We buy plant for the districts of a public road administration and are preparing a framework tender. Crews now clear embankments with hand-held brushcutters on ground too steep to stand on safely; we want a tracked, remote-controlled flail mower instead.

1. Quantity: 300 machines a year.
2. Cutting width 1 m, in grass and in brush with stems up to 30 mm.
3. Cutting height set by remote control, from 25 to 80 mm at least.
4. Work on slopes up to 30 degrees. On level ground, turn on the spot and travel at 7 km/h or more.
5. The operator stands up to 50 m away. A stop command, or loss of signal, must stop travel and cutting, on a slope too, even if the controller has failed. A second stop control is needed on the machine.
6. If the main power source fails, the machine must still travel at walking pace on level ground for 15 minutes.
7. Three hours' work at two-thirds load without refuelling or recharging.
8. It travels on our trailers: bed 2.2 m by 1.4 m, cover 1.0 m above the bed, payload 650 kg with the machine ready for work. Provide four lifting points for a spreader beam with upright slings.
9. Thrown objects: to pass ISO 17101-2.
10. Any electric power circuits are to be 12 V or 48 V nominal, which our workshops can service.
11. It lives outdoors in rain, dust and chaff. District mechanics must be able to change the flails and do routine service with hand tools.
12. Price: no more than 28,000 euros each, delivered.

Manufacturing processes and suppliers are left to the bidder.

The designer's answer:

**What a 30 degree bank asks for**

I aim at 505 kg. My estimate for the parts chosen here is 561 kg, still to be weighed, so I size the drives for 583 kg with 22 kg of petrol. Climbing 30 degrees with rolling resistance of a tenth of the ground load takes 583 × 9.81 × (0.5 + 0.087) = 3,355 N. At a sprocket pitch radius of 95.5 mm that is 160 N m a side.

For cutting I allow 20 kW per metre of brush. With 3 kW for travel this calls for 23 kW; I choose a 26 kW petrol V-twin.

**Why petrol and electric together**

A battery-only machine would need 17 kW × 3 h = 51 kWh, about 340 kg of cells at 0.15 kWh/kg. That is over half the trailer's payload. Hydrostatic track drives would suit the slope, but they stop with the engine. So the engine drives the rotor mechanically, and a 3 kW generator feeds two electric track motors and a buffer battery at 48 V.

A hydraulic rotor motor would be easy to place, but would lose about a quarter of 23 kW. Belts lose far less. The engine lies across the chassis, so its crankshaft is parallel to the rotor and no bevel gearbox is needed.

**Tracks that climb and hold**

Each motor gives 1,200 W at 2,000 rpm, or 5.7 N m. Through 32:1, at 90 % efficiency, that makes 165 N m rated; the peak is 205 N m. Field weakening to 7,100 rpm gives 222 rpm at the sprocket. Ten teeth at 60 mm pitch turn that into 8 km/h. Spring brakes hold the machine without current.

The peak pull is 205 / 0.0955 = 2,150 N. A coil spring pushes the front idler with 5.8 kN, so the track stays tight, and a grease cylinder behind the spring sets it. Each wheel runs on two sealed 6204 bearings. The sprockets are ductile iron, sand-cast, with 2 degrees of draft.

**A head that lifts without changing its belts**

One banded belt runs from the clutch to a cross shaft, and another from there to the rotor. The head pivots on the cross shaft's axis. With the pivot away from the pulleys' axes, lifting would change a belt's centre distance.

The pulleys are 142 to 170 mm and then 170 to 170 mm. The rotor turns at 3,007 rpm and the tips, at 173 mm radius, run at 54 m/s. After the generator's share the rotor gets 23 kW / 315 rad/s = 73 N m, before losses. The clutch is rated at 270 N m against 69 N m from the engine, and has a brake.

Two 4 kN actuators lift on a lever of at least 163 mm: about 1,300 N m, against about 400 N m of head weight. Their self-locking screws need no brake. They push in slots, so the head can ride up 25 mm / 180 mm = 8 degrees over a hump. A 1 kN gas spring on a 180 mm lever carries nearly half the weight, which keeps the skids lightly loaded.

**Flails, and what they throw**

The rotor is an 89 × 6 mm S355 tube with 29 pairs of flails. One flail of about 136 g, with its centre of mass at 119 mm, pulls 1.6 kN. Its pair loads an M10 bolt in double shear at 3,200 / (2 × 52) = 31 MPa. The flails are 42CrMo4, blanked and bent soft, then hardened. Both edges are ground, so a worn flail can be turned over. A toothed bar in the hood shreds the stems.

A solid front flap would push brush flat before it reached the flails. I hang 42 chains there instead; whether their gaps let stones through stays open until the thrown-object test. The guard has a lower setting for cuts over 50 mm, changed by hand.

**Sheet steel at 300 a year**

The price and the volume rule out large press tools and castings for the structure. Chassis, hood and covers are laser-cut, bent and welded: 4 mm for the tub, 3 mm for the hood with a 3 mm liner, 2 mm for the skins. Bends must suit a brake, and the seats in wheels, rotor and head pivot are finished after welding.

Press tools go mainly to pieces that repeat: 17,400 flails and as many rotor lugs a year are stamped, and 3,600 wheel discs are drawn. One pulley serves in three places, and one track beam fits either side. The HDPE tank is rotation-moulded, whose tool suits 300 pieces. The control board's cover is injection-moulded, because its two plug wells and sealing collars would be hard to fold.

**Bought units, wiring and the stop loop**

Engine, gearmotors, clutch, generator, actuators, tracks and radio are catalogue units. Lithium cells would be lighter than the four 6 kg lead-acid blocks, but the price decides for lead-acid.

The stop button and the receiver's two stop relays form one hard-wired loop. Opening it drops the contactor, the clutch and the motor driver's enable, cuts the fuel and earths the ignition. The brakes then close, also on a descent and with the controller dead. The aerial sits on the rear hoop, clear of the engine.

The main 48 V leads are 16 mm². Cables pass the tray in grommets and are clipped along the floor. Fuel and vent hoses leave the top of the tank. A shield with an end plate stands between the silencer, at up to 400 °C, and the tank.

**Building it and keeping it running**

The welded chassis takes the track tensioners, gearmotors, generator and engine first, then the belt case and clutch. The complete head hangs on two sleeves, after which the cross shaft and its two belts go in. Wheels and tracks follow, then the electrics, rear box, tank and cage.

For flails, two screws free the chain guard, which swings up 56 degrees. The belt idlers sit on slides with jack screws. Behind the rear panel each battery slides out once its leads and one strap screw are undone. With its grease valve open, a track's idler is pushed back by hand.

**Check against the brief**

- Cutting width: met, 1,010 mm over the outer flails. Stems of 30 mm: to be tested.
- Cutting height: the remote control sets 21 mm at 0 degrees of lift and about 90 mm at 12, which covers 25 to 80 mm. It is not yet met in full, as cuts over 50 mm need the guard reset by hand; the new guard asked for below must end that.
- Slope: drive torque not shown yet, as 160 of 165 N m leaves 3 % on an estimated mass and rolling resistance. Both are to be measured; if they come out higher, a 35:1 gearbox would give 180 N m and still 7.3 km/h. Grip, engine oil supply and balance facing downhill with the head raised are to be tested. Sideways, the machine tips at 30 degrees only with its centre of mass above 524 / tan 30° = 908 mm, higher than its top.
- Speed: met, 8 km/h against 7; rolling takes 572 N × 2.2 m/s = 1.3 kW of the 2.2 kW at the sprockets. Turning on level ground: met by calculation, at about 110 of 165 N m a side with a friction of 0.6.
- Stop circuit: met by its layout. Range of 50 m, stopping times and the brakes' hold on 30 degrees: to be tested. For that hold the gearmotors' supplier must first confirm at least 583 × 9.81 × 0.5 × 0.0955 / 2 = 137 N m a side.
- Travel without the engine: about 480 usable Wh / 900 W = 32 minutes; to be tested.
- Fuel: 30 L at about 8.1 L/h gives 3.7 hours; to be tested.
- Trailer: size met, about 1,950 × 1,271 × 901 mm with the head at its longest reach. Mass is estimated at 583 kg fuelled, within 650 kg, but 56 kg over my own dry aim.
- Lifting: four eyes. If two diagonal slings share everything equally, each front eye sees 2,860 N, or 11 MPa in shear. The rear eyes govern: each pulls 123 mm outside and 72 mm behind its post's foot, which bends the post to about 100 MPa, against 235 MPa at yield. Their welds are still to be worked out, and a test lift is due.
- Thrown objects: missed so far, and the weakest point. At a 90 mm cut the chains end 60 mm above the lowest flail tips, even in the low setting, and in the upper one they end 22 mm above them at a 21 mm cut too, so bystanders must keep away. Before release the chains must hang below the tips at every cut that the operator can set from afar, without reaching the flails, and the test must be passed at the lowest and the highest cut. Longer chains alone won't do: from their rod they would need more than 158 + 60 = 218 mm, and the flails' circle is only 366 − 173 = 193 mm away. A rod farther forward, or one that stays low while the head lifts, has to be worked out, and so has the way its chains trail on the ground at a 21 mm cut. The model doesn't have this change yet: its chains still end above the tips at a 90 mm cut.
- Voltage: met, 12 and 48 V. Weather and chaff: to be tested. Hand-tool service: met for flails, batteries and the two banded belts; changing the generator's belt, which lies behind the clutch, is to be tested.
- Price: not costed. Quotes for the bought units and the cost of making and delivery are needed before an offer. Laser-cut sheet, catalogue units, shared pieces and lead-acid batteries serve it.

Three trade-offs remain. The tracks reach 45 mm beyond the cut on each side and press down some uncut grass. The head rises over humps but does not sink into hollows unless the operator lowers it. Turning on the spot while facing up the full slope would ask about 230 N m of one track, above its peak, so there the operator must turn in wide arcs. How wide is to be tested, as the straight climb leaves only 205 − 160 = 45 N m a side for steering. With the 35:1 gearbox it would be 224 − 160 = 64 N m.

design.py (build123d, millimetres) builds the pieces and their assembly, and ends with product, the parts list, where each made piece names the folder of its shop programs. Its other words: bodies: what moves as one, the first standing still; joins: how the copies of a body hold; joints: a tree, each at 0 in the pose drawn; stops: copies that meet at the end of a range; loops: pins that close a linkage; couples: gears, screws, belts and cables; rolls: how it runs on the floor; springs: their two ends; cables: drawn only; order: each copy with the way it comes from, and how far; show: about six seconds of the product at work; along: threaded on before the wire is fixed; yearly: how many are made in a year; spec: the ratings, loads, sizes and flows of such a product; drives: what moves each axis; tools: tool points with their payload. Part 1 of 6:

FILE: design.py
"""Tracked radio-controlled flail mower, 1 m cut.

x points to the machine's left, y to its rear, z up; y = 0 is the flail rotor's axis.
The engine lies across the chassis. One belt turns the generator; a clutch and a second belt turn the cross shaft,
on whose axis the head lifts; a third belt runs from there down to the rotor. Two gearmotors drive the tracks.
"""

from math import atan2, copysign, cos, degrees, dist, hypot, pi, radians, sin, sqrt, tan

from build123d import *


RIGHT, LEFT = SIDES = (-1, 1)
X, Y, Z = Vector(1, 0, 0), Vector(0, 1, 0), Vector(0, 0, 1)

# ISO metric threads: pitch, clearance hole, width across flats, bolt head height, nut height, locknut height
PITCH = {3: 0.5, 4: 0.7, 5: 0.8, 6: 1, 8: 1.25, 10: 1.5, 12: 1.75, 16: 2}
CLEAR = {3: 3.2, 4: 4.5, 5: 5.5, 6: 6.6, 8: 9, 10: 11, 12: 13.5, 16: 17.5}
FLATS = {6: 10, 8: 13, 10: 16, 12: 18, 16: 24}
HEAD = {6: 4, 8: 5.3, 10: 6.4, 12: 7.5, 16: 10}
NUT = {6: 5.2, 8: 6.8, 10: 8.4, 12: 10.8, 16: 14.8}
LOCKNUT = {6: 7, 8: 9.2, 10: 11.4, 12: 14.4, 16: 19.6}
WASHER = {8: (8.4, 16, 1.6), 10: (10.5, 20, 2), 12: (13, 24, 2.5)}
CLINCH_HOLE = 8.7  # for self-clinching nuts M6
LOCK_WASHER = (13, 19.5, 2.5)  # DIN 25201 wedge-locking pair for M12
CARRIAGE_BOLTS, CARRIAGE_NECK = {"Rotor tensioner bolt": 110, "Main tensioner bolt": 80}, 8  # DIN 603 M12
CLUTCH_BOLT_L = 57  # 2 1/4 inch
PAD, PAD_GAP = (80, 30, 6), 4  # foam pads, squeezed by a third, take up the tolerances of tank and batteries

# Running gear
TRACK_X, TRACK_W, TRACK_LINKS = 460, 180, 42
CARCASS, CORD_DEPTH, LUG_H, SINK = 16, 9.5, 19, 1  # the wheels sink a little into the rubber
WHEEL_R, WHEEL_Y = 82, (400, 837, 1324)
WHEEL_Z = WHEEL_R - SINK + CARCASS + LUG_H
DISC_T, DISC_FROM, DISC_BEND = 4, 28, 5
HUB_D, HUB_HALF = 70, 50
BEARING_ID, BEARING_OD, BEARING_W = 20, 47, 14  # 6204-2RS
BEARING_SEAT = BEARING_OD - 0.02  # N7, as the outer ring turns
BEARING_FROM, CIRCLIP_T, GROOVE_D, GROOVE_W = 30, 1.75, 49.5, 1.85  # DIN 472 circlip 47
HUB_BORE = 41  # leaves a shoulder for each outer ring
AXLE_D, AXLE_HALF, AXLE_TAP = 26, 63, 21
SPROCKET, SPROCKET_R, SPROCKET_TEETH = (1262, 250), 86, 10
SPROCKET_BORE, SPROCKET_HUB, SPROCKET_ENDS, SPROCKET_T, DRAFT = 30, 58, (-25, 20), 14, 2
BEAM_T, BEAM_BEND, BEAM_FLANGE, BEAM_NECK = 6, 8, 51, 48
BEAM_ENDS, BEAM_FLANGES = (370, 1350), ((505, 745), (932, 1228))
OUTRIGGER, OUTRIGGER_Y, OUTRIGGER_HALF = (50, 70, 3), (720, 1020), 514
CROSS_MEMBER_Y = 475  # under the nose plates; it also braces the track plates beside the idlers
SLIP = 0.5  # a side, where a bent and coated channel goes over its partner
BEAM_HALF = OUTRIGGER[1] / 2 + SLIP + BEAM_T
BEAM_BOLT_X = 494
FORK_T, FORK_H, FORK_BACK, FORK_HALF = 10, 60, 100, AXLE_HALF - 0.5
RECOIL, SLIDE_D = (-10, 24), 16  # the idler's travel from its working place
# A slide rail lies between the guide horns: a stone lifts the track's lower run by 7, and horns and rubber stay clear of the frame
SLIDE_RAIL_T, SLIDE_RAIL_Y, SLIDE_RAIL_Z, SLIDE_RAIL_RAMP = 12, (475, 1250), (CARCASS + LUG_H + 7, 76), (70, 20)
# 194 N/mm, 5.8 kN fitted: over twice the peak pull of 2.15 kN; 760 MPa at the recoil's stop, where the preset wire bears 850
SPRING_D, SPRING_WIRE, SPRING_COILS, SPRING_FREE = 76, 13, 6, 182
SEAT_D, SEAT_T = SPRING_D, 4
# A grease cylinder sets each track. It is pumped until the head of the bolt that keeps the spring captive stands SET_GAP off the fork;
# with its valve open the ram goes home, and the idler is pushed back by hand to take the track off
ADJUSTER_D, ADJUSTER_HOLE, ADJUSTER_L, ADJUSTER_FLANGE, ADJUSTER_NUT = 35, 36, 100, (66, 5), (52, 8)  # its nut is a DIN 981 KM7
RAM_D, RAM_L, RAM_STROKE, RAM_TAP, SET_GAP, VALVE_AT, VALVE_H = 25, 88, 40, 50, -RECOIL[0], 92, 76
RAM_OUT, ADJUSTER_Y = SET_GAP + RECOIL[1], OUTRIGGER_Y[0] - OUTRIGGER[0] / 2
SEAT_Y = ADJUSTER_Y - ADJUSTER_FLANGE[1] - RAM_OUT
SPRING_L = SEAT_Y - SEAT_T - WHEEL_Y[0] - FORK_BACK
MOTOR_X = TRACK_X - AXLE_HALF - BEAM_T
MOTOR_D, MOTOR_L, MOTOR_SPIGOT, MOTOR_PCD = 140, 300, 80, 115
COLLAR = (152.4, 4)  # a tube round each gearmotor ties its plate to the tub

# Chassis
TUB_T, TUB_HALF, TUB_Y, TUB_LOW, TUB_TOP, TUB_FLANGE = 4, 356, (430, 1436), 225, 355, 36
TUB_Z = WHEEL_Z + OUTRIGGER[1] / 2
FLOOR_Z = TUB_Z + TUB_T
DRAINS, DRAIN_D = [(side * 310, y) for side in SIDES for y in (530, 1400)], 20
OIL_HOLE, OIL_D, OIL_HOSE_D = (830, 191), 20, 12
NOSE_X, NOSE_T, NOSE_TOP, NOSE_EYE = 144, 8, 495, (278, 514)
NOSE_END = OUTRIGGER_Y[0] + OUTRIGGER[0] / 2  # the plates reach over the cross member and the front outrigger
NOSE_BEAM, NOSE_BEAM_Y = (40, 40, 3), 372
BEARER, BEARER_X, BEARER_SPAN = (40, 30), (-112, 130), 280
ENGINE_BOLT_X = (-80, 100)
CRANK, CRANK_D, PTO_X = (785, 348), 28.575, -115  # SAE 1 1/8 inch keyed shaft
CRANK_THREAD = (11.11, 1.27)  # 7/16-20 UNF
ENGINE_BOLTS = [(x, CRANK[0] + way * BEARER_SPAN / 2) for x in ENGINE_BOLT_X for way in SIDES]  # from below
GENERATOR, GENERATOR_X, BRACKET_T = (1035, 255), -104, 6
GENERATOR_PCD, GENERATOR_EAR_ANGLE, GENERATOR_TRAVEL = 172, 75, (-19, 8)  # forward to lay the belt on, back to tension it
POST, POST_BEND = (35, 55, 3), 105
POST_PATH = [(334.5, 162), (334.5, 425), (445, 575), (445, 710)]

# Cage
HOOP, HOOP_Y = (40, 60, 2), 1060
HOOP_PATH = [(445, 610), (445, 770), (355, 860), (-355, 860)]
HOOP_BOLT_Z, BEACON_X, AERIAL_X = 672, -25, -130
HOOP_PAD, HOOP_PAD_Z, HOOP_SCREW_Z = (45, 30, 6), 672, 702  # its screw takes up the play of the post in the hoop
HOOP_FRONT, HOOP_REAR = HOOP_Y - HOOP[1] / 2, HOOP_Y + HOOP[1] / 2
TUBE_D, TUBE_WALL, TUBE_BEND, COPE_SHORT = 25, 2, 50, 5
ROOF_Z, RAIL_Z, BOW_Y = 866, 638, 715
FOOT_T, FOOT_BOLT_X = 6, 96
LEG_X, LEG_Y, KNEE_Z, SPINE_YAW, SPINE_SLOPE = 160, 333, 612, 2.6, 38
RAIL_KNEE, RAIL_REAR_Y, BOW_KNEE_Z = (406, 452), 1462, 757
REAR_SPINE_X = 193
NAME_T, NAME_RISE = 2, 6

# Rear body
SKIN_T, TRAY_T, BOX_Y, BOX_Z = 2, 3, (1096, 1440), (328, 578)
BOX_HALF, TRAY_Z = TUB_HALF + SLIP + SKIN_T, TUB_TOP + TRAY_T
BOX_SCREWS = [(1130, 339), (1400, 339)]
TRAY_SCREWS = [(side * 334, y) for side in SIDES for y in (1122, 1424)]
HATCH = [(1398, 566, 25), (1398, 452, 25), (1108, 362, 30), (1108, 566, 25)]
HATCH_SCREWS = [(1340, 451), (1172, 398), (1340, 551), (1172, 551)]
HATCH_RIBS, HATCH_RISE = [(1314, 1384, 468), (1226, 1302, 436), (1132, 1214, 414)], 3
DOOR_HALF, DOOR_Z, DOOR_LAP = 348, (BOX_Z[0], BOX_Z[1] - SKIN_T), 24
PANEL_Z, PANEL_HOLE = 490, 22.3  # IEC 60947 22 mm devices
PANEL_SCREWS = [(x, z) for z in (DOOR_Z[0] + DOOR_LAP / 2, DOOR_Z[1] - DOOR_LAP / 2) for x in (-300, 0, 300)]
PANEL_X = {"Stop button": 0, "Key switch": -110, "Tilt lamp": 110}
TANK, TANK_Y, TANK_WALL, TANK_R = (590, 250, 248), 1255, 4, 30  # 30 litres, and 3 of air
TANK_WAIST = (183, 8, 4)  # the groove round it: height, width of its floor, depth
# Every opening of the tank is a threaded neck, spin-welded to its top: place along x, diameter and pitch (DIN 6131 S60 x 6 and DIN 168 GL 32)
NECKS = {"Filler": (110, 60, 6), "Outlet": (0, 32, 4), "Vent": (-60, 32, 4)}
NECK_H, NECK_THREAD_L, NECK_LAND, NECK_FLANGE, NECK_HOLE_UNDER = 22, 14, 5, (10, 4), 4
GASKET_T, GASKET_ROOM = 2.4, 2
CRADLE_T, CRADLE_H, TANK_STRAP_X = 3, 170, 210
TANK_Z = BOX_Z[1] + CRADLE_T
STRAP_W, STRAP_T, STRAP_FOOT, STRAP_LIP = 30, 2, 30, 30
PACK, PACK_BLOCKS, BLOCK_PITCH = (158, 1279), 4, 81  # four 12 V blocks in series, each between its own stops and under its own strap
BLOCK_X = [(k - (PACK_BLOCKS - 1) / 2) * BLOCK_PITCH for k in range(PACK_BLOCKS)]
BATTERIES = {"Traction": ((77, 181, 167), [(PACK[0] + x, PACK[1]) for x in BLOCK_X]), "Starter": ((87, 150, 145), [(-55, 1280)])}
POLE_D, POLE_NOTCH, POLE_SUNK = 12, (20, 26, 12), 2  # the poles stand in notches at the lid's rear corners, lower than the lid
TRAY_RIB, TRAY_RIB_Y, TRAY_RIB_HALF = (30, 30, 2), (1205, 1315), TUB_HALF - TUB_FLANGE - 2  # the loaded tray sags 0.1, and rings above the track's link frequency
# Electrical units: body, middle of the base, distance between the two screws along x
UNITS = {"Motor driver": ((170, 120, 55), (-215, 1176, TRAY_Z), 190), "Receiver": ((60, 100, 36), (-155, 1340, TRAY_Z), 76),
         "Contactor": ((46, 46, 62), (84, 1128, TRAY_Z), 64), "Precharge module": ((46, 46, 40), (166, 1124, TRAY_Z), 64), "Main fuse": ((70, 34, 30), (262, 1135, TRAY_Z), 88),
         "Supply fuse": ((40, 24, 30), (-160, 1265, TRAY_Z), 58), "Tilt sensor": ((36, 36, 20), (9, 1117, TRAY_Z), 52), "Brake resistor": ((300, 60, 50), (112, 1395, FLOOR_Z), 320)}
UNIT_FOOT = 4
TRAY_UNIT_SCREWS, FLOOR_UNIT_SCREWS = ([(x + side * span / 2, y) for _, (x, y, z), span in UNITS.values() if z == level for side in SIDES] for level in (TRAY_Z, FLOOR_Z))
BOARD, BOARD_AT, BOARD_T, BOARD_INSET, STANDOFF_L = (110, 140), (-270, 1335), 1.6, 5, 14
BOARD_HOLES = [(a * (BOARD[0] / 2 - BOARD_INSET), b * (BOARD[1] / 2 - BOARD_INSET)) for a in SIDES for b in SIDES]
BOARD_TOP = TUB_TOP + STANDOFF_L + BOARD_T
# Two sealed AMPSEAL headers, of 35 and 23 ways, so neither plug fits the other: y on the board, length of the shroud, and the cables that the plug gathers
HEADERS = {35: (-52, 59.4, ("supply", "beacon", "contactor", "tilt lamp", "right actuator", "left actuator", "clutch", "engine")),
           23: (52, 43.4, ("driver", "stop", "receiver", "tilt sensor", "precharge"))}
HEADER_H, SHROUD_W, HEADER_FLANGE_Z, HEADER_FLANGE_OVER, HEADER_FLANGE_W = 35.8, 23.6, (8, 16.5), 17.4, 32  # a plug is 4 larger than its shroud, and goes down to the flange
HEADER_HOLE, HEADER_PILOT, HEADER_SCREW = 2.85, 1.7, (2.2, 9.5)
PIN_PITCH, PIN_HOLE = 4, 1.75
HEADER_PINS = {ways: [((k - (count - 1) / 2) * PIN_PITCH, y + (row - 1) * copysign(PIN_PITCH, y)) for row, count in enumerate((ways // 3 + 1, ways // 3, ways // 3 + 1)) for k in range(count)] for ways, (y, _, _) in HEADERS.items()}
HEADER_SCREWS = {ways: [(side * (shroud / 2 - 1.2), y) for side in SIDES] for ways, (y, shroud, _) in HEADERS.items()}
SOCKETS = {name: ((k // 2 - (len(names) / 2 - 1) / 2) * 13, y + 4 * SIDES[k % 2]) for y, _, names in HEADERS.values() for k, name in enumerate(names)}
LID_ROOM, LID_WALL, LID_R, LID_RIM = (BOARD[0] + 6, BOARD[1] + 14, 31), 2.5, 6, 6  # the board's cover
LID_EARS = [(a * 40, b * (LID_ROOM[1] / 2 + 13)) for a in SIDES for b in SIDES]
LID_SEAL_T, LID_GAP, LID_DRAFT = 3, 2, 1
WELL_Z, HEADER_SEAL_H, HEADER_R = BOARD_TOP - TRAY_Z + HEADER_FLANGE_Z[0], 6, 4  # a collar of the cover reaches down round each header's flange
POWER_HOLE, POWER_D, SIGNAL_HOLE, SIGNAL_D = (-55, 1135), 50, (-135, 1413), 32
LEAD_HOLE, LEAD_D, COIL_HOLE, COIL_D = (300, 520), 18, (735, 236), 18
BATTERY_STOP, BATTERY_PLAY = (90, 36), 0.5
ACTUATOR_LANE, STARTER_LANE, CLIP_REACH, CLIP_TAB, CLIP_R = 205, 180, 14, 1.5, 6  # cables on the floor
CLIPS = [(Vector(x, y), way) for x, way in ((-ACTUATOR_LANE, -X), (ACTUATOR_LANE, X), (STARTER_LANE, -X)) for y in (790, 1090)]
CLIP_SCREWS = [tuple(spot + way * CLIP_REACH)[:2] for spot, way in CLIPS]
CRUSH_TUBE, CRUSH_HOLE = (15.875, 2.4), 16  # 5/8 inch tube, welded in where a bolt passes through a box section
SCREEN_T, SCREEN_SIDE_T, HANDLE_T = 1.5, 2, 3
# The mesh screen lifts off by its handle after two screws. Under it a duct, with a door and a drain, stays on the engine's fan housing
COWL_X, FAN_D, DUCT_R = 194, 220, 120
DUCT_DOOR_D, DUCT_OPENING, DUCT_DRAIN = 228, 180, (24, 9)
DUCT_DOOR_SCREWS = [(CRANK[0] + way * 103, CRANK[1]) for way in SIDES]
SCREEN_X = (COWL_X + SCREEN_SIDE_T, 350)
SCREEN = [(720, 600), (720, 806), (580, 806), (470, 705), (470, 615), (560, 480)]
SCREEN_BOLTS = [(638, 322), (925, 322), (790, 550)]  # into the fan housing
SCREEN_TAB, SCREEN_TAB_AT, SCREEN_TAB_SCREW = (56, 57, 3), (207, 606), (186, 608)
SCREEN_LAP, SCREEN_LAP_SCREW = (190, 44), (647, 530)  # over the outer joint of screen and duct
MESH, MESH_PITCH, CLOTH_T, CLOTH_INSET = 11, 14, 1, 12  # the fine mesh is wire cloth behind a laser-cut grid
SILENCER, SILENCER_Y, SILENCER_R = (-308, 621), (540, 995), 80
SHIELD_R, SHIELD_T, SHIELD_Y, SHIELD_ARC = 88, 1.5, (548, 1012), (75, 255)
SHIELD_END_REACH = 50  # its end plate shades the tank, and reaches so far inboard
SHIELD_SLOT, SHIELD_ROWS, SHIELD_COLUMNS = (46, 9), range(149, 225, 15), range(590, 970, 72)
SHIELD_SCREWS = [(angle, y) for angle in (110, 240) for y in (640, 900)]

# Head
ROTOR, PIVOT = (0, 195), (310, 385)
HEAD_HALF, END_T, HOOD_T = 528, 8, 3
END_X = HEAD_HALF + END_T
HOOD = [(228, 130), (228, 265), (125, 425), (50, 425), (-158, 364), (-222, 265)]
RECESS_FROM, RECESS_HALF, LINER_T = 27, (412, 490), 3
LINER_HALF, LINER_LIP_Z = 522, 238  # its lip hangs behind the apron
HEAD_BEAM, HEAD_BEAM_Z = (30, 50, 2.5), 205
ARM_T, ARM_R, ARM_GAP = 12, 82, 3
ARM_X = NOSE_X - ARM_GAP - ARM_T
SLEEVE_D, SLEEVE_FLANGE, SLEEVE_PCD, BUSH_D, SLEEVE_T = 55, 100, 80, 62, 8
SLEEVE_SEAT, SLEEVE_RUN = SLEEVE_D - 0.08, SLEEVE_D - 0.2  # the bush closes by 0.06 as it is pressed in
SKID = [(235, 76), (105, 1), (-55, 1), (-262, 77), (-328, 120)]  # its sole runs 20 under the flails' tips
SKID_T, SKID_W, SKID_BOLTS = 5, 32, [(216, 102), (-67, 58), (-275, 120)]
SKID_RAISE = 18  # to a second set of holes, only for cuts under 20 on even turf
SKID_HOLES = [(y, z + rise) for y, z in SKID_BOLTS for rise in (0, SKID_RAISE)]
ROTOR_SLOT, EAR, HOOD_DRAIN = 48, (-30, 423), (-128, 378)
FLANGE_D, FLANGE_T, FLANGE_PCD, BOSS_D, BOSS_H, INSERT_ENDS = 156, 15, 130, 96, 32, (2, 42)  # four M12 on a 92 square, as on a UCF207
SET_SCREW_Z, SET_SCREW_L, SET_SCREW_ANGLES = 37, 8, (-60, 60)
NIPPLE_ANGLES = (0, 0, -90, 0)  # from upright; the grease nipple on the lift arm points to the rear, and so swings away from the nose beam
CAP_T, CAP_H, CAP_R, CAP_ROOT = 1.5, 72, 26, 3
SHAFT_D = 35
SHAFT_FIT = SHAFT_D - 0.01  # ground to h6
ROTOR_TUBE, ROTOR_HALF, JOURNAL_FLANGE = (89, 6), 515, 8
ROTOR_FLOAT = 5  # the left journal's shoulder places the rotor; the right one stands off its bearing, for the welded spans hold 3
STATIONS, STATION_PITCH = 29, 34
SPIRAL_FIRST, SPIRAL_STEP = -99, 160.5  # degrees, each way from the middle station: these cancel both force and couple
PIN_R, TIP_R, LUG_T, LUG_GAP, FLAIL_BUSH_D = 78, 173, 5, 10, 16
FLAIL_W, FLAIL_T, FLAIL_KNEE, FLAIL_ANGLE, FLAIL_BEND, FLAIL_BEVEL = 40, 4, 51, 30, 10, 30
FLAIL_WING = (TIP_R - PIN_R - FLAIL_KNEE) / cos(radians(FLAIL_ANGLE))
# The roller closes the hood's rear and guards against scalping between the skids. It clears level ground at every cut, so it carries no weight
ROLLER, ROLLER_TUBE, ROLLER_HALF, ROLLER_FLANGE, ROLLER_GAP = (182, 55.5), (89, 3), 470, 6, 6
ROLLER_X = ROLLER_HALF + ROLLER_FLANGE + ROLLER_GAP
ROLLER_ARM_T, ROLLER_ARM_EDGE, ROLLER_ARM_BOLTS = 12, 14, [(246, 164), (237, 114)]  # the arms lean away from the tracks' lugs, for the lowest cut with the idlers right forward
SHIM_T, SHIMS = 1, 2  # a side, as drawn; more or fewer fill the gap that the welded brackets leave
SHRED_T, SHRED_SPAN, SHRED_H, SHRED_BOLT_AT, SHRED_BOLT_X = 4, (76, 125), 42, 93, (-400, -70, 70, 400)
FLAP_T, FLAP_Z, FLAP_HALF, STRIP_T, STRIP_HALF, FLAP_SCREW_Z, FLAP_SCREW_X = 5, (80, 168), 470, 3, 454, 153, range(-440, 441, 220)
SHAFT_GUARDS, SHAFT_GUARD_AT = {"Middle": (-80, 120), "Side": (180, 470)}, 38
# The actuators carry the head and set the cut: 21 as drawn, 50 at 5 degrees, 90 at 12, and 5 at -3 with the skids raised.
# At 22, for travel, the tips are 150 above the ground, and the roller, the head's lowest part, is as high as the chassis' underside.
LIFT = (-3, 22)
ACTUATOR_X, ACTUATOR_Y, EYE_W, PIN_D, ACTUATOR_LUG_H, ACTUATOR_LUG_T = 92, 600, 20, 16, 30, 8
# The actuators only push, in slots, so the head rides up 8 degrees where a skid's long nose meets a hump.
# A gas spring between them carries nearly half of the head's 400 N m, which keeps the skids light
FLOAT = 25
ROD_PIN_Y = HOOD[0][0] + HEAD_BEAM[0] + ACTUATOR_LUG_H
ACTUATOR_L = ACTUATOR_Y - ROD_PIN_Y
RIB_H = 15

# Chain guard
GUARD_PIVOT, GUARD_X, GUARD_T, GUARD_LOW = (-173, 254), 552, 6, 164
PUSH_BAR, PUSH_BAR_D, PUSH_BAR_WALL = (-438, 260), 22, 2.5
APRON, APRON_T = [(-231, 257), (-340, 198), (-411, 198), (-411, 173)], 3
CHAINS, CHAIN_SPACING, CHAIN_LINKS, LINK_PITCH, LINK_W, LINK_WIRE = 42, 25, 6, 26, 20, 5
CHAIN_ROD, CHAIN_ROD_D = (-378, 202), 8
CHAIN_X = [(k - (CHAINS - 1) / 2) * CHAIN_SPACING for k in range(CHAINS)]
STOP_X, STOP_Y, STOP_T, BUFFER_H, BUFFER_TAP = 572, -270, 8, 20, 9
GUARD_BOSS_D, GUARD_BOSS_L, GUARD_BOSS_SEAT, GUARD_BORE = 33, 24, 26, 18.3
# For cuts over 50 the buffers come out, and the toes of the guard's feet are screwed onto the stops: the chains then hang 40 lower
GUARD_DROP, FOOT_KNEE_Y, FOOT_TOE_L, FOOT_TOE_HOLE = 11, -286.5, 36, 22

# Belt drives: DIN 2211 grooves for SPA and XPA belts, by datum diameter
GROOVE_PITCH, GROOVE_EDGE, GROOVE_DATUM, GROOVE_OVER, GROOVE_UNDER, GROOVE_ANGLE = 15, 10, 11, 2.75, 11, 38
PULLEY_D, CLUTCH_D, CRANK_PULLEY_D, GENERATOR_PULLEY_D = 170, 142, 140, 80
PULLEY_W, PULLEY_HUB, PULLEY_RECESS = 2 * GROOVE_EDGE + 2 * GROOVE_PITCH, 32, 130
BELT_OVER, BELT_UNDER, BELT_BAND = 2.5, 7.5, 2
END_WASHER, SHAFT_SHORT = (50, 5), 1
# QD taper bush SD: large end of the taper, its length, flange, bolt circle; 1 in 16 on the diameter, 560 N m
TAPER_D, TAPER_L, TAPER_FLANGE, TAPER_PCD, TAPER_SLOPE = 55.5, 34, (81, 12.5), 68.3, 1 / 16
TAPER_Z, TAPER_TAP = PULLEY_HUB + 3, 18  # the flange stands clear of the hub
TAPER_SCREWS = 3
LEFT_PULLEY_X, RIGHT_PULLEY_X = END_X + INSERT_ENDS[1], -180
CROSS_SHAFT_X = (RIGHT_PULLEY_X - PULLEY_W, LEFT_PULLEY_X + PULLEY_W)
CRANK_PULLEY_X, CLUTCH_END_X, COIL_TAB = PTO_X - 10, -258, 105
IDLER_D, IDLER_STAND_OFF, IDLER_STUD = 125, 4, (34, 36)  # a flat idler runs on the back of each banded belt's slack run, and deepens its wrap on both pulleys
ROTOR_IDLER, MAIN_IDLER, COVER_T = (189, 234.5), (630, 303), 3
ROTOR_IDLER_WAY, MAIN_IDLER_WAY = degrees(atan2(PIVOT[1] - ROTOR[1], PIVOT[0] - ROTOR[0])) + 90, 90
IDLER_TRAVEL = (-24, 43)  # from 19 under the belt's length to 46 over it, or more: its tolerance of 16 each way, and 2 % for tension and stretch
IDLER_SLIDE_X, IDLER_SLIDE_Y, IDLER_SLIDE_H, IDLER_SLIDE_TAP, NECK_ROOM = (-62, 17), (-28, 17), 20, 20, (18, 5)
JACK_LUG, JACK_FROM, JACK_Y, JACK_Z, JACK_L = (8, 26, 20), (117, 141), -16, 11, 180  # the screw draws the slide toward its lug, and a nut locks it
ROTOR_IDLER_END, MAIN_IDLER_END = [(y + IDLER_TRAVEL[0] * cos(radians(way)), z + IDLER_TRAVEL[0] * sin(radians(way))) for (y, z), way in ((ROTOR_IDLER, ROTOR_IDLER_WAY), (MAIN_IDLER, MAIN_IDLER_WAY))]
IDLER_BELLY, IDLER_SLOT = IDLER_D / 2 + 8, 13
KEY_35, KEY_30, KEY_CRANK = (10, 8, 5), (8, 7, 4), (6.35, 6.35, 3.5)  # DIN 6885 and 1/4 inch: width, height, depth in the shaft
KEY_L, KEY_INSET, KEYWAY_PLAY = 45, 3, 0.3
CASE, CASE_T, CASE_X = [(298, 380, 114), (*MAIN_IDLER_END, IDLER_BELLY), (905, 345, 114)], 4, -NOSE_X - NOSE_T
CASE_BOLTS, CASE_SCREWS = [(418, 377), (462, 384)], [(203, 378), (CRANK[0] + COIL_TAB, CRANK[1]), (958, 420)]  # a post stands on each
CASE_POSTS, CASE_FOOT, CASE_HOLE_D = [*CASE_BOLTS, *CASE_SCREWS], (865, 208), 172  # the generator's belt passes the hole
CASE_SEAM, CASE_VENTS = [(410, 520), (410, 412), (440, 398), (440, 170)], [(y, 440) for y in (398, 426, 458)]
CASE_BOSS_D, CASE_BOSS_L, CASE_BOSS_R, BOSS_VENT = 140, 88, 8, (160, 37, 10)
GENERATOR_GUARD, GENERATOR_GUARD_W = [(*CRANK, 92), (GENERATOR[0] - 2, GENERATOR[1], 58)], 33
SIDE_CASE, SIDE_POSTS = [(*ROTOR, 105), (*ROTOR_IDLER_END, IDLER_BELLY), (313, 380, 114)], [(70, 297), (405, 338)]
POST_D, POST_L, POST_TAP, SEAM = 16, 104, 17, 0.5


# ---------------------------------------------------------------- outlines and features that many pieces share

def run(points, closed=False):
    """Lines through the points (u, v) or (u, v, corner radius), with their corners rounded."""
    spots, ends, edges = [Vector(p[0], p[1]) for p in points], [], []
    for k, (spot, point) in enumerate(zip(spots, points)):
        if len(point) < 3 or not point[2] or not closed and k in (0, len(points) - 1):
            ends.append((spot, None, spot))
            continue
        back, on = (spots[k - 1] - spot).normalized(), (spots[(k + 1) % len(spots)] - spot).normalized()
        half = radians(back.get_angle(on)) / 2
        reach = point[2] / tan(half)
        ends.append((spot + back * reach, spot + (back + on).normalized() * (point[2] / sin(half) - point[2]), spot + on * reach))
    for k, (start, middle, end) in enumerate(ends):
        if middle is not None:
            edges.append(Edge.make_three_point_arc(start, middle, end))
        following = ends[(k + 1) % len(ends)][0]
        if (closed or k < len(ends) - 1) and (following - end).length > 1e-6:
            edges.append(Edge.make_line(end, following))
    return Wire(edges)


def outline(points):
    return Face(run(points, closed=True))


def mirrored(half):
    """A whole outline from its half on one side of u = 0."""
    return [*half, *((-p[0], *p[1:]) for p in reversed(half))]


def beside(path, gap):
    """The path, moved to its left by gap."""
    ways = [(Vector(*b[:2]) - Vector(*a[:2])).normalized() for a, b in zip(path, path[1:])]
    lefts = [Z.cross(way) for way in (ways[0], *ways, ways[-1])]
    return [tuple(Vector(*p[:2]) + (a + b) * (gap / (1 + a.dot(b))))[:2] for p, a, b in zip(path, lefts, lefts[1:])]


def folded(path, thickness, radius):
    """Section of a bent sheet that lies to the left of the path; radius is the inside radius of its bends."""
    turns = [(Vector(*b) - Vector(*a)).cross(Vector(*c) - Vector(*b)).Z > 0 for a, b, c in zip(path, path[1:], path[2:])]
    near = [0, *(radius + thickness * left for left in turns), 0]
    far = [0, *(radius + thickness * (not left) for left in turns), 0]
    return outline([(*p, r) for p, r in zip(path, near)] + [(*p, r) for p, r in zip(beside(path, thickness), far)][::-1])


def wraps(circles):
    """For a band that runs anticlockwise round circles (u, v, r): the angles at which it meets and leaves each. A circle with a negative r presses on its back."""
    leaves = []
    for a, b in zip(circles, [*circles[1:], circles[0]]):
        lean = (a[2] - b[2]) / dist(a[:2], b[:2])
        leaves.append(atan2(b[1] - a[1], b[0] - a[0]) - atan2(sqrt(1 - lean * lean), lean))
    return [(leaves[k - 1], leaves[k - 1] + (leaves[k] - leaves[k - 1]) % copysign(2 * pi, circles[k][2])) for k in range(len(circles))]


def band(circles, out=0):
    """The closed line of that band, out further from the circles."""
    arcs = [[Vector(u + (r + out) * cos(a), v + (r + out) * sin(a)) for a in (meets, (meets + leaves) / 2, leaves)] for (u, v, r), (meets, leaves) in zip(circles, wraps(circles))]
    return Wire([edge for arc, following in zip(arcs, [*arcs[1:], arcs[0]]) for edge in (Edge.make_three_point_arc(*arc), Edge.make_line(arc[2], following[0]))])


def swung(point, pivot, angle):
    """A point (y, z) after a swing about a pivot, which lowers what lies ahead of it."""
    return tuple(Vector(*pivot) + (Vector(*point) - Vector(*pivot)).rotate(Axis.Z, angle))[:2]


def ring_of(centre, pcd, count=4, start=45):
    return [(centre[0] + pcd / 2 * cos(radians(start + k * 360 / count)), centre[1] + pcd / 2 * sin(radians(start + k * 360 / count))) for k in range(count)]


def holes(points, d):
    with Locations(*points):
        Circle(d / 2, mode=Mode.SUBTRACT)


def slots(points, length, width, angle=0):
    with Locations(*points):
        SlotOverall(length, width, rotation=angle, mode=Mode.SUBTRACT)


def setting_slot(centre, angle, travel, width):
    """For something that is set between two limits along an angle."""
    middle = Vector(*centre) + Vector(sum(travel) / 2, 0).rotate(Axis.Z, angle)
    slots([middle], travel[1] - travel[0] + width, width, angle)


def idler_slot(centre, angle):
    """The square neck of an idler's carriage bolt slides in it."""
    with Locations(Vector(*centre) + Vector(sum(IDLER_TRAVEL) / 2, 0).rotate(Axis.Z, angle)):
        RectangleRounded(IDLER_TRAVEL[1] - IDLER_TRAVEL[0] + IDLER_SLOT, IDLER_SLOT, 1.5, rotation=angle, mode=Mode.SUBTRACT)


def box_section(width, height, wall):
    RectangleRounded(width, height, 2 * wall)
    RectangleRounded(width - 2 * wall, height - 2 * wall, wall, mode=Mode.SUBTRACT)


def block(xs, ys, zs, mode=Mode.ADD):
    with Locations((sum(xs) / 2, sum(ys) / 2, sum(zs) / 2)):
        Box(abs(xs[1] - xs[0]), abs(ys[1] - ys[0]), abs(zs[1] - zs[0]), mode=mode)


def rod(start, way, d, length, mode=Mode.ADD):
    with Locations(Plane(start, z_dir=way)):
        Cylinder(d / 2, length, align=(Align.CENTER, Align.CENTER, Align.MIN), mode=mode)


def bore(start, way, d, length):
    rod(start, way, d, length, Mode.SUBTRACT)


def tap_drill(d, depth):
    """Diameter and full depth of the hole under a blind thread."""
    return round(d - PITCH[d] + 0.01, 1), depth + 3 * PITCH[d]


def tapped(start, way, d, depth):
    core, deep = tap_drill(d, depth)
    with Locations(Plane(start, z_dir=way)):
        add(Solid.revolve(Plane.XZ * outline([(0, 0), (d / 2, 0), (d / 2, depth), (core / 2, depth), (core / 2, deep), (0, deep + core / 2 / tan(radians(59)))]), 360, Axis.Z), mode=Mode.SUBTRACT)


def drilled(start, way, d, depth):
    """A blind hole that ends in the drill's point."""
    with Locations(Plane(start, z_dir=way)):
        add(Solid.revolve(Plane.XZ * outline([(0, 0), (d / 2, 0), (d / 2, depth), (0, depth + d / 2 / tan(radians(59)))]), 360, Axis.Z), mode=Mode.SUBTRACT)


def stepped(start, *steps, lead=(0.5, 0.5)):
    """Profile (r, z) of diameters that follow one another, each (d, to z), with a chamfer at both ends; a bore's chamfers are negative."""
    points = [(d / 2, z) for (d, to), z0 in zip(steps, (start, *(s[1] for s in steps))) for z in (z0, to)]
    (r0, z0), (r1, z1) = points[0], points[-1]
    first = [(r0 - lead[0], z0), (r0, z0 + abs(lead[0]))] if lead[0] else [(r0, z0)]
    last = [(r1, z1 - abs(lead[1])), (r1 - lead[1], z1)] if lead[1] else [(r1, z1)]
    return first + points[1:-1] + last


def turned(outside, inside=None):
    """Half section of a turned piece, to be revolved about z."""
    return Plane.XZ * outline([*outside, *reversed(inside or [(0, outside[0][1]), (0, outside[-1][1])])])


def keyway_top(d, key):
    return d / 2 - key[2] + key[1] + KEYWAY_PLAY


def hub_keyway(d, key, zs):
    block((0, keyway_top(d, key)), (-key[0] / 2, key[0] / 2), zs, Mode.SUBTRACT)


def shaft_keyway(d, key, middle, length=KEY_L):
    with BuildSketch(Plane.YZ.offset(d / 2 - key[2])) as seat:
        with Locations((0, middle)):
            SlotOverall(length, key[0], rotation=90)
    extrude(seat.sketch, key[1], mode=Mode.SUBTRACT)


def tube_along(path, plane):
    """A cage tube bent through the points of a plane."""
    line = plane * run([(*p, TUBE_BEND) for p in path])
    end = Plane(line.position_at(0), z_dir=line.tangent_at(0))
    return Solid.sweep(Face(Wire.make_circle(TUBE_D / 2, end), [Wire.make_circle(TUBE_D / 2 - TUBE_WALL, end)]), line)


def cope(centre, way):
    """The saddle that seats a tube's end on another tube."""
    bore(Vector(centre) - way * TUBE_D, way, TUBE_D, 2 * TUBE_D)


def facet(path, k):
    """The plane of a straight of a section drawn in y and z: x across the machine, y along the straight, z to its left."""
    a, b = Vector(0, *path[k]), Vector(0, *path[k + 1])
    return Plane(a, x_dir=X, z_dir=X.cross(b - a))


def mesh(centres):
    return [Wire.make_rect(MESH, MESH, Plane((u, v, 0))) for u, v in centres]


def spread(low, high):
    """Middles of as many mesh openings as fit between two limits."""
    count = int((high - low - MESH) // MESH_PITCH) + 1
    return [(low + high) / 2 + (k - (count - 1) / 2) * MESH_PITCH for k in range(count)]


# ---------------------------------------------------------------- chassis

TUB_SECTION = mirrored([(TUB_FLANGE - TUB_HALF, TUB_TOP), (-TUB_HALF, TUB_TOP), (-TUB_HALF, TUB_Z)])


def make_tub():
    with BuildPart() as tub:
        extrude(Plane.XZ.offset(-TUB_Y[1]) * folded(TUB_SECTION, TUB_T, TUB_T), TUB_Y[1] - TUB_Y[0], dir=-Y)
        with BuildSketch(Plane.YZ):
            add(outline([(TUB_Y[0], TUB_LOW), (HOOP_Y - 80, TUB_LOW, 20), (HOOP_Y - 30, TUB_TOP - 17, 10), (BOX_Y[0] + 4, TUB_TOP - 17), (BOX_Y[0] + 4, TUB_TOP), (TUB_Y[0], TUB_TOP)]))
            with Locations(SPROCKET):
                Circle(MOTOR_D / 2 + 2)
            with Locations(*BOX_SCREWS):
                Circle(CLINCH_HOLE / 2)
        extrude(amount=TUB_HALF, both=True, mode=Mode.SUBTRACT)
        for x, y in ENGINE_BOLTS:
            bore((x, y, FLOOR_Z), -Z, CLEAR[10], TUB_T)
        for x, y in FLOOR_UNIT_SCREWS:
            bore((x, y, FLOOR_Z), -Z, CLINCH_HOLE, TUB_T)
        for x, y in TRAY_SCREWS:
            bore((x, y, TUB_TOP), -Z, CLINCH_HOLE, TUB_T)
        for x, y in CLIP_SCREWS:
            bore((x, y, FLOOR_Z), -Z, 4, TUB_T)
        for x, y in DRAINS:
            bore((x, y, FLOOR_Z), -Z, DRAIN_D, TUB_T)
        bore((TUB_HALF, *OIL_HOLE), -X, OIL_D, TUB_T)
    return tub.part


def make_front_wall():
    notch = [(ACTUATOR_X + 34, TUB_LOW), (ACTUATOR_X + 34, FLOOR_Z + RIB_H, 8)]
    with BuildPart() as wall:
        with BuildSketch(Plane.XZ):
            add(outline(mirrored([(TUB_HALF, TUB_Z, 2 * TUB_T), (TUB_HALF, TUB_LOW), *notch])))
        extrude(amount=TUB_T)
    return wall.part


def make_rear_wall():
    with BuildPart() as wall:
        with BuildSketch(Plane.XZ):
            add(outline(mirrored([(TUB_HALF, TUB_Z, 2 * TUB_T), (TUB_HALF, TUB_TOP, 2 * TUB_T)])))
            holes(PANEL_SCREWS[:3], CLINCH_HOLE)
        extrude(amount=TUB_T)
    return wall.part


def make_outrigger():
    with BuildPart() as tube:
        with BuildSketch(Plane.YZ):
            box_section(*OUTRIGGER)
        extrude(amount=OUTRIGGER_HALF, both=True)
        for side in SIDES:
            bore((side * BEAM_BOLT_X, 0, OUTRIGGER[1] / 2), -Z, CRUSH_HOLE, OUTRIGGER[1])
            bore((side * TRACK_X, OUTRIGGER[0] / 2, 0), -Y, ADJUSTER_HOLE, OUTRIGGER[0])
    return tube.part


def make_cross_member():
    with BuildPart() as tube:
        with BuildSketch(Plane.YZ):
            box_section(*OUTRIGGER)
        extrude(amount=MOTOR_X, both=True)
    return tube.part


def axle_holes():
    holes([(y, WHEEL_Z) for y in WHEEL_Y[1:]], CLEAR[10])
    slots([(WHEEL_Y[0] + sum(RECOIL) / 2, WHEEL_Z)], RECOIL[1] - RECOIL[0] + SLIDE_D + 0.4, SLIDE_D + 0.4)


def make_track_plate():
    """It stands inside the track, and keeps 7 or more from the rubber."""
    with BuildPart() as plate:
        with BuildSketch(Plane.YZ):
            add(outline([(BEAM_ENDS[0], 86, 20), (500, 68, 60), (1362, 68, 40), (1330, 324, 74), (1200, 324, 50), (1110, 164, 40), (500, 164, 60), (BEAM_ENDS[0], 146, 20)]))
            axle_holes()
            holes([SPROCKET], MOTOR_SPIGOT + 0.4)
            holes(ring_of(SPROCKET, MOTOR_PCD), CLEAR[10])
            with Locations(*[(y, WHEEL_Z) for y in OUTRIGGER_Y]):
                RectangleRounded(OUTRIGGER[0] + 0.4, OUTRIGGER[1] + 0.4, 2 * OUTRIGGER[2], mode=Mode.SUBTRACT)
        extrude(amount=BEAM_T / 2, both=True)
    return plate.part


NOSE_TAPS = ring_of(PIVOT, SLEEVE_PCD)


def make_nose_plate():
    foot, toe = TUB_Y[0], HOOD[0][0] + HEAD_BEAM[0]
    top, tip = (swung((toe, z), PIVOT, -LIFT[0]) for z in (250, HEAD_BEAM_Z + 4))
    stop = [(*top, 20), (*tip, 3), (tip[0] + 30, tip[1], 10)]  # the lowered head's beam rests against it
    with BuildPart() as plate:
        with BuildSketch(Plane.YZ):
            add(outline([(foot, FLOOR_Z), (NOSE_END, FLOOR_Z), (NOSE_END, 175, 10), (620, 195, 20), (402, NOSE_TOP, 10), (312, NOSE_TOP), (312, 543, 28), (248, 543, 28), (226, 400, 80), (240, 318, 60),
                         *stop, (340, TUB_LOW + 10, 30), (foot, TUB_LOW + 10, 6)]))
            holes([NOSE_EYE], 26)
            holes([(257, 461)], 16)
            holes([PIVOT], SLEEVE_D)
            holes(NOSE_TAPS, 8)
            holes(CASE_BOLTS, CLEAR[8])
        extrude(amount=NOSE_T / 2, both=True)
    return plate.part


def make_nose_beam():
    with BuildPart() as tube:
        with BuildSketch(Plane.YZ):
            box_section(*NOSE_BEAM)
        extrude(amount=NOSE_X, both=True)
        for side in SIDES:
            bore((side * FOOT_BOLT_X, 0, NOSE_BEAM[1] / 2), -Z, CRUSH_HOLE, NOSE_BEAM[1])
    return tube.part


def make_crush_tube(length):
    with BuildPart() as tube:
        rod((0, 0, 0), Z, CRUSH_TUBE[0], length)
        bore((0, 0, 0), Z, CRUSH_TUBE[0] - 2 * CRUSH_TUBE[1], length)
    return tube.part


def make_motor_collar():
    with BuildPart() as tube:
        rod((0, 0, 0), Z, COLLAR[0], MOTOR_X - TUB_HALF)
        bore((0, 0, 0), Z, COLLAR[0] - 2 * COLLAR[1], MOTOR_X - TUB_HALF)
    return tube.part


def make_engine_bearer():
    with BuildPart() as bar:
        block(BEARER_X, (-BEARER[0] / 2, BEARER[0] / 2), (0, BEARER[1]))
        for x in ENGINE_BOLT_X:
            bore((x, 0, 0), Z, CLEAR[10], BEARER[1])
    return bar.part


def make_actuator_lug():
    with BuildPart() as lug:
        with BuildSketch(Plane.YZ):
            add(outline(mirrored([(22, 0), (19, ACTUATOR_LUG_H + FLOAT + 18, 17)])))
            setting_slot((0, ACTUATOR_LUG_H), 90, (0, FLOAT), PIN_D + 0.3)
        extrude(amount=ACTUATOR_LUG_T / 2, both=True)
    return lug.part


def make_floor_lug():
    """An actuator's lug, drawn out to a rib that reaches from the front wall to the engine's bearer."""
    front, rear, pin = TUB_Y[0] - ACTUATOR_Y, CRANK[0] - (BEARER_SPAN + BEARER[0]) / 2 - ACTUATOR_Y, HEAD_BEAM_Z - FLOOR_Z
    with BuildPart() as lug:
        with BuildSketch(Plane.YZ):
            add(outline([(front, 0), (rear, 0), (rear, BEARER[1]), (17, pin + 18, 16), (-17, pin + 18, 16), (-22, RIB_H, 8), (front, RIB_H)]))
            holes([(0, pin)], PIN_D + 0.3)
        extrude(amount=ACTUATOR_LUG_T / 2, both=True)
    return lug.part


GENERATOR_EARS = ring_of(GENERATOR, GENERATOR_PCD, 2, GENERATOR_EAR_ANGLE)


def make_generator_bracket():
    """It reaches forward to the crankcase, and so is the inner wall of the belt's guard."""
    y, z = GENERATOR
    bearer_y, bearer_z = CRANK[0] + (BEARER_SPAN + BEARER[0]) / 2, FLOOR_Z + BEARER[1]
    with BuildPart() as plate:
        with BuildSketch(Plane.YZ):
            add(outline([(bearer_y, FLOOR_Z), (y + 74, FLOOR_Z), (y + 74, z + 55, 16), (y + 42, z + 100, 16), (932, 378, 6), (932, 314, 20), (890, 254, 20), (890, bearer_z, 5), (bearer_y, bearer_z)]))
            setting_slot(GENERATOR, 0, GENERATOR_TRAVEL, 90)
            for ear in GENERATOR_EARS:
                setting_slot(ear, 0, GENERATOR_TRAVEL, CLEAR[10])
        extrude(amount=-BRACKET_T)
    return plate.part


def make_case_lug():
    y, z = CASE_FOOT
    with BuildPart() as lug:
        with BuildSketch(Plane.YZ):
            add(outline([(y - 20, FLOOR_Z), (y + 20, FLOOR_Z), (y + 14, z + 13, 10), (y - 14, z + 13, 10)]))
            holes([CASE_FOOT], 8)
        extrude(amount=NOSE_T)
    return lug.part


def make_post():
    with BuildPart() as post:
        with BuildSketch(Plane((POST_PATH[0][0], 0, POST_PATH[0][1]))):
            box_section(*POST)
        sweep(path=Plane.XZ * run([(*p, POST_BEND) for p in POST_PATH]))
        bore((POST_PATH[-1][0], POST[1] / 2, HOOP_BOLT_Z), -Y, CRUSH_HOLE, POST[1])
    return post.part


# ---------------------------------------------------------------- running gear

def make_track_beam():
    """Its web's inner face lies at x = 0 and its middle at z = 0, so one piece serves both sides."""
    high = BEAM_HALF
    notches = [(BEAM_ENDS[0], BEAM_FLANGES[0][0]), (BEAM_FLANGES[0][1], BEAM_FLANGES[1][0]), (BEAM_FLANGES[1][1], BEAM_ENDS[1])]
    with BuildPart() as beam:
        section = folded([(BEAM_T - BEAM_FLANGE, -high), (BEAM_T, -high), (BEAM_T, high), (BEAM_T - BEAM_FLANGE, high)], BEAM_T, BEAM_BEND)
        extrude(Plane.XZ.offset(-BEAM_ENDS[1]) * section, BEAM_ENDS[1] - BEAM_ENDS[0], dir=-Y)
        for ys in notches:
            for way in SIDES:
                block((-BEAM_FLANGE, BEAM_T), ys, (way * BEAM_NECK / 2, way * high), Mode.SUBTRACT)
        fillet([edge for edge in beam.edges().filter_by(Axis.X) if min(abs(edge.center().Y - y) for y in BEAM_ENDS) < 0.1], 18)
        with BuildSketch(Plane((0, 0, -WHEEL_Z), x_dir=Y, z_dir=X)):
            with Locations(*[(y, WHEEL_Z) for y in WHEEL_Y[1:]]):
                Circle(CLEAR[10] / 2)
            with Locations((WHEEL_Y[0] + sum(RECOIL) / 2, WHEEL_Z)):
                SlotOverall(RECOIL[1] - RECOIL[0] + SLIDE_D + 0.4, SLIDE_D + 0.4)
        extrude(amount=BEAM_T, mode=Mode.SUBTRACT)
        for y in OUTRIGGER_Y:
            bore((BEAM_BOLT_X - TRACK_X - AXLE_HALF, y, high), -Z, CLEAR[10], 2 * high)
    return beam.part


def make_slide_rail():
    """Its two pads are welded under the outriggers."""
    (front, rear), (sole, back), (long, rise) = SLIDE_RAIL_Y, SLIDE_RAIL_Z, SLIDE_RAIL_RAMP
    seat, half = WHEEL_Z - OUTRIGGER[1] / 2, OUTRIGGER[0] / 2
    pads = [corner for y in OUTRIGGER_Y[::-1] for corner in ((y + half + 15, back, 20), (y + half, seat), (y - half, seat), (y - half - 15, back, 20))]
    with BuildPart() as rail:
        with BuildSketch(Plane.YZ):
            add(outline([(front, back, 4), (front, sole + rise, 10), (front + long, sole, 150), (rear - long, sole, 150), (rear, sole + rise, 10), (rear, back, 4), *pads]))
        extrude(amount=SLIDE_RAIL_T / 2, both=True)
    return rail.part


DISC_SECTION = [(HUB_D / 2 + 0.15, DISC_FROM), (WHEEL_R, DISC_FROM), (WHEEL_R, HUB_HALF)]


def make_wheel_disc():
    with BuildPart() as disc:
        revolve(Plane.XZ * folded(DISC_SECTION, DISC_T, DISC_BEND), Axis.Z)
    return disc.part


CIRCLIP_Z = BEARING_FROM + BEARING_W
WHEEL_HUB = stepped(-HUB_HALF, (HUB_D, HUB_HALF), lead=(1, 1))


def hub_bore(seat=BEARING_SEAT):
    return stepped(-HUB_HALF, (seat, -CIRCLIP_Z - GROOVE_W), (GROOVE_D, -CIRCLIP_Z), (seat, -BEARING_FROM), (HUB_BORE, BEARING_FROM), (seat, CIRCLIP_Z), (GROOVE_D, CIRCLIP_Z + GROOVE_W), (seat, HUB_HALF),
                   lead=((seat - BEARING_SEAT) / 2 - 1,) * 2)


def make_wheel_hub():
    with BuildPart() as hub:
        revolve(turned(WHEEL_HUB, hub_bore()), Axis.Z)
    return hub.part


def axle_profile(half):
    return stepped(-half, (BEARING_ID, -BEARING_FROM), (AXLE_D, BEARING_FROM), (BEARING_ID, half))


IDLER_AXLE_HALF = FORK_HALF - FORK_T


def make_axle(half=AXLE_HALF):
    with BuildPart() as axle:
        revolve(turned(axle_profile(half)), Axis.Z)
        for way in SIDES:
            tapped((0, 0, way * half), -way * Z, 10, AXLE_TAP)
    return axle.part


def make_idler_axle():
    return make_axle(IDLER_AXLE_HALF)


FORK = mirrored([(FORK_HALF, -18), (FORK_HALF, FORK_BACK)])


def make_tension_fork():
    with BuildPart() as fork:
        extrude(folded(FORK, FORK_T, FORK_T), FORK_H / 2, both=True)
        bore((-FORK_HALF, 0, 0), X, CLEAR[10], 2 * FORK_HALF)
        bore((0, FORK_BACK, 0), -Y, CLEAR[16], FORK_T)
    return fork.part


SLIDE_L = BEAM_T + 1
SLIDE_BUSH = (stepped(0, (SLIDE_D, SLIDE_L), (38, SLIDE_L + 4), lead=(0.3, 1)), stepped(0, (10.5, SLIDE_L + 4), lead=(0, 0)))


def make_slide_bush():
    with BuildPart() as bush:
        revolve(turned(*SLIDE_BUSH), Axis.Z)
    return bush.part


SEAT_L = SEAT_T + 12
SPRING_SEAT = stepped(0, (SEAT_D, SEAT_T), (SPRING_D - 2 * SPRING_WIRE - 1, SEAT_L), lead=(0.5, 1))

def make_spring_seat():
    """It is the tension bolt's nut, and is locked against the ram."""
    with BuildPart() as seat:
        revolve(turned(SPRING_SEAT), Axis.Z)
        bore((0, 0, 0), Z, 16, SEAT_L)
    return seat.part


def make_tension_spring():
    """The coil's envelope."""
    with BuildPart() as spring:
        with BuildSketch():
            Circle(SPRING_D / 2)
            Circle(SPRING_D / 2 - SPRING_WIRE, mode=Mode.SUBTRACT)
        extrude(amount=SPRING_L)
    return spring.part


def make_sprocket_casting(stock=0):
    """stock: what the lathe takes off the hub's ends."""
    web, hub, lean = SPROCKET_T / 2, SPROCKET_HUB / 2, tan(radians(DRAFT))
    with BuildPart() as wheel:
        with BuildSketch() as plan:
            Circle(SPROCKET_R)
            with PolarLocations(0, SPROCKET_TEETH):
                add(outline([(SPROCKET_R - 4, -14), (SPROCKET_R + 14, -6, 3), (SPROCKET_R + 14, 6, 3), (SPROCKET_R - 4, 14)]))
            fillet(plan.vertices().filter_by(lambda corner: abs(hypot(corner.X, corner.Y) - SPROCKET_R) < 0.01 and abs(corner.Y) > 0.01), 3)
            with PolarLocations(42.5, 5, start_angle=36):
                RectangleRounded(17, 26, 8, mode=Mode.SUBTRACT)
        extrude(amount=web, both=True, taper=DRAFT)
        for way, end in zip(SIDES, SPROCKET_ENDS):
            top = abs(end) + stock
            boss = [(0, 0), (hub + 4, 0), (hub + 4, web), (hub, web, 3), (hub - (top - web) * lean, top), (0, top)]
            rib = [(53, 0), (66, 0), (66, web), (62.5, web, 3), (62, 2 * web, 2), (57, 2 * web, 2), (56.5, web, 3), (53, web)]
            revolve([Plane.XZ * outline([(r, way * z, *radius) for r, z, *radius in profile]) for profile in (boss, rib)], Axis.Z)
    return wheel.part


SPROCKET_SEAT = stepped(SPROCKET_ENDS[0], (SPROCKET_BORE, SPROCKET_ENDS[1]), lead=(-0.5, -0.5))


def make_sprocket():
    with BuildPart() as wheel:
        add(make_sprocket_casting())
        revolve(turned(SPROCKET_SEAT), Axis.Z, mode=Mode.SUBTRACT)
        hub_keyway(SPROCKET_BORE, KEY_30, SPROCKET_ENDS)
    return wheel.part


def make_end_washer():
    with BuildPart() as washer:
        with BuildSketch():
            Circle(END_WASHER[0] / 2)
            holes([(0, 0)], 13)
        extrude(amount=END_WASHER[1])
    return washer.part


# ---------------------------------------------------------------- cage

HOOP_SLANT = dist(HOOP_PATH[1], HOOP_PATH[2])
HOOP_MITRE = 22.5


def mitre(at, angle, away):
    split(bisect_by=Plane((at, 0, 0), z_dir=(away * cos(radians(angle)), 0, -away * sin(radians(angle)))), keep=Keep.BOTTOM)


def hoop_member(length, mitres):
    """Along x from 0; the outside of the hoop is +z."""
    with BuildSketch(Plane.YZ.offset(-HOOP[0])) as section:
        box_section(HOOP[1], HOOP[0], HOOP[2])
    extrude(section.sketch, length + 2 * HOOP[0])
    mitre(0, -mitres[0], -1)
    mitre(length, mitres[1], 1)


def make_hoop_upright():
    with BuildPart() as tube:
        hoop_member(dist(*HOOP_PATH[:2]), (0, HOOP_MITRE))
        bore((HOOP_BOLT_Z - HOOP_PATH[0][1], HOOP[1] / 2, 0), -Y, CLEAR[10], HOOP[1])
        bore((HOOP_SCREW_Z - HOOP_PATH[0][1], 0, HOOP[0] / 2), -Z, CLEAR[8], HOOP[2])
    return tube.part


def make_hoop_slant():
    with BuildPart() as tube:
        hoop_member(HOOP_SLANT, (HOOP_MITRE, HOOP_MITRE))
    return tube.part


def make_hoop_top():
    half = HOOP_PATH[2][0]
    with BuildPart() as tube:
        hoop_member(2 * half, (HOOP_MITRE, HOOP_MITRE))
        bore((half + BEACON_X, 0, HOOP[0] / 2), -Z, CRUSH_HOLE, HOOP[0])
        bore((half + AERIAL_X, HOOP[1] / 2, 0), -Y, CRUSH_HOLE, HOOP[1])
    return tube.part


def make_hoop_eye():
    with BuildPart() as plate:
        with BuildSketch(Plane.YZ):
            add(outline([(0, 688), (70, 688, 10), (90, 676, 10), (150, 676, 8), (150, 716, 8), (72, 722, 10), (72, 788, 30), (0, 772)]))
            holes([(42, 754)], 28)
        extrude(amount=END_T / 2, both=True)
    return plate.part


def make_hoop_pad():
    """Its screw is the origin, and x points up."""
    high, wide, thick = HOOP_PAD
    with BuildPart() as plate:
        with BuildSketch():
            with Locations((HOOP_PAD_Z + high / 2 - HOOP_SCREW_Z, 0)):
                RectangleRounded(high, wide, 3)
            holes([(0, 0)], 8)
        extrude(amount=thick)
    return plate.part


SPINE_RUN = (HOOP_FRONT - LEG_Y - TUBE_D / 2 * sin(radians(SPINE_YAW))) / cos(radians(SPINE_YAW))
SPINE = [(0, NOSE_TOP + FOOT_T), (0, KNEE_Z), ((ROOF_Z - KNEE_Z) / tan(radians(SPINE_SLOPE)), ROOF_Z), (SPINE_RUN, ROOF_Z)]
SPINE_WAY = Vector(sin(radians(SPINE_YAW)), cos(radians(SPINE_YAW)), 0)
SLOPE_WAY = SPINE_WAY * cos(radians(SPINE_SLOPE)) + Z * sin(radians(SPINE_SLOPE))
KNEE = Vector(LEG_X, LEG_Y, KNEE_Z)
RAIL_JOINT = KNEE + SLOPE_WAY * ((RAIL_Z - KNEE_Z) / SLOPE_WAY.Z)
ROOF_JOINT = Vector(LEG_X + (BOW_Y - LEG_Y) * tan(radians(SPINE_YAW)), BOW_Y, ROOF_Z)
RAIL_CORNER = Vector(*RAIL_KNEE, RAIL_Z)
RAIL_WAY = (Vector(HOOP_PATH[0][0], HOOP_FRONT, RAIL_Z) - RAIL_CORNER).normalized()
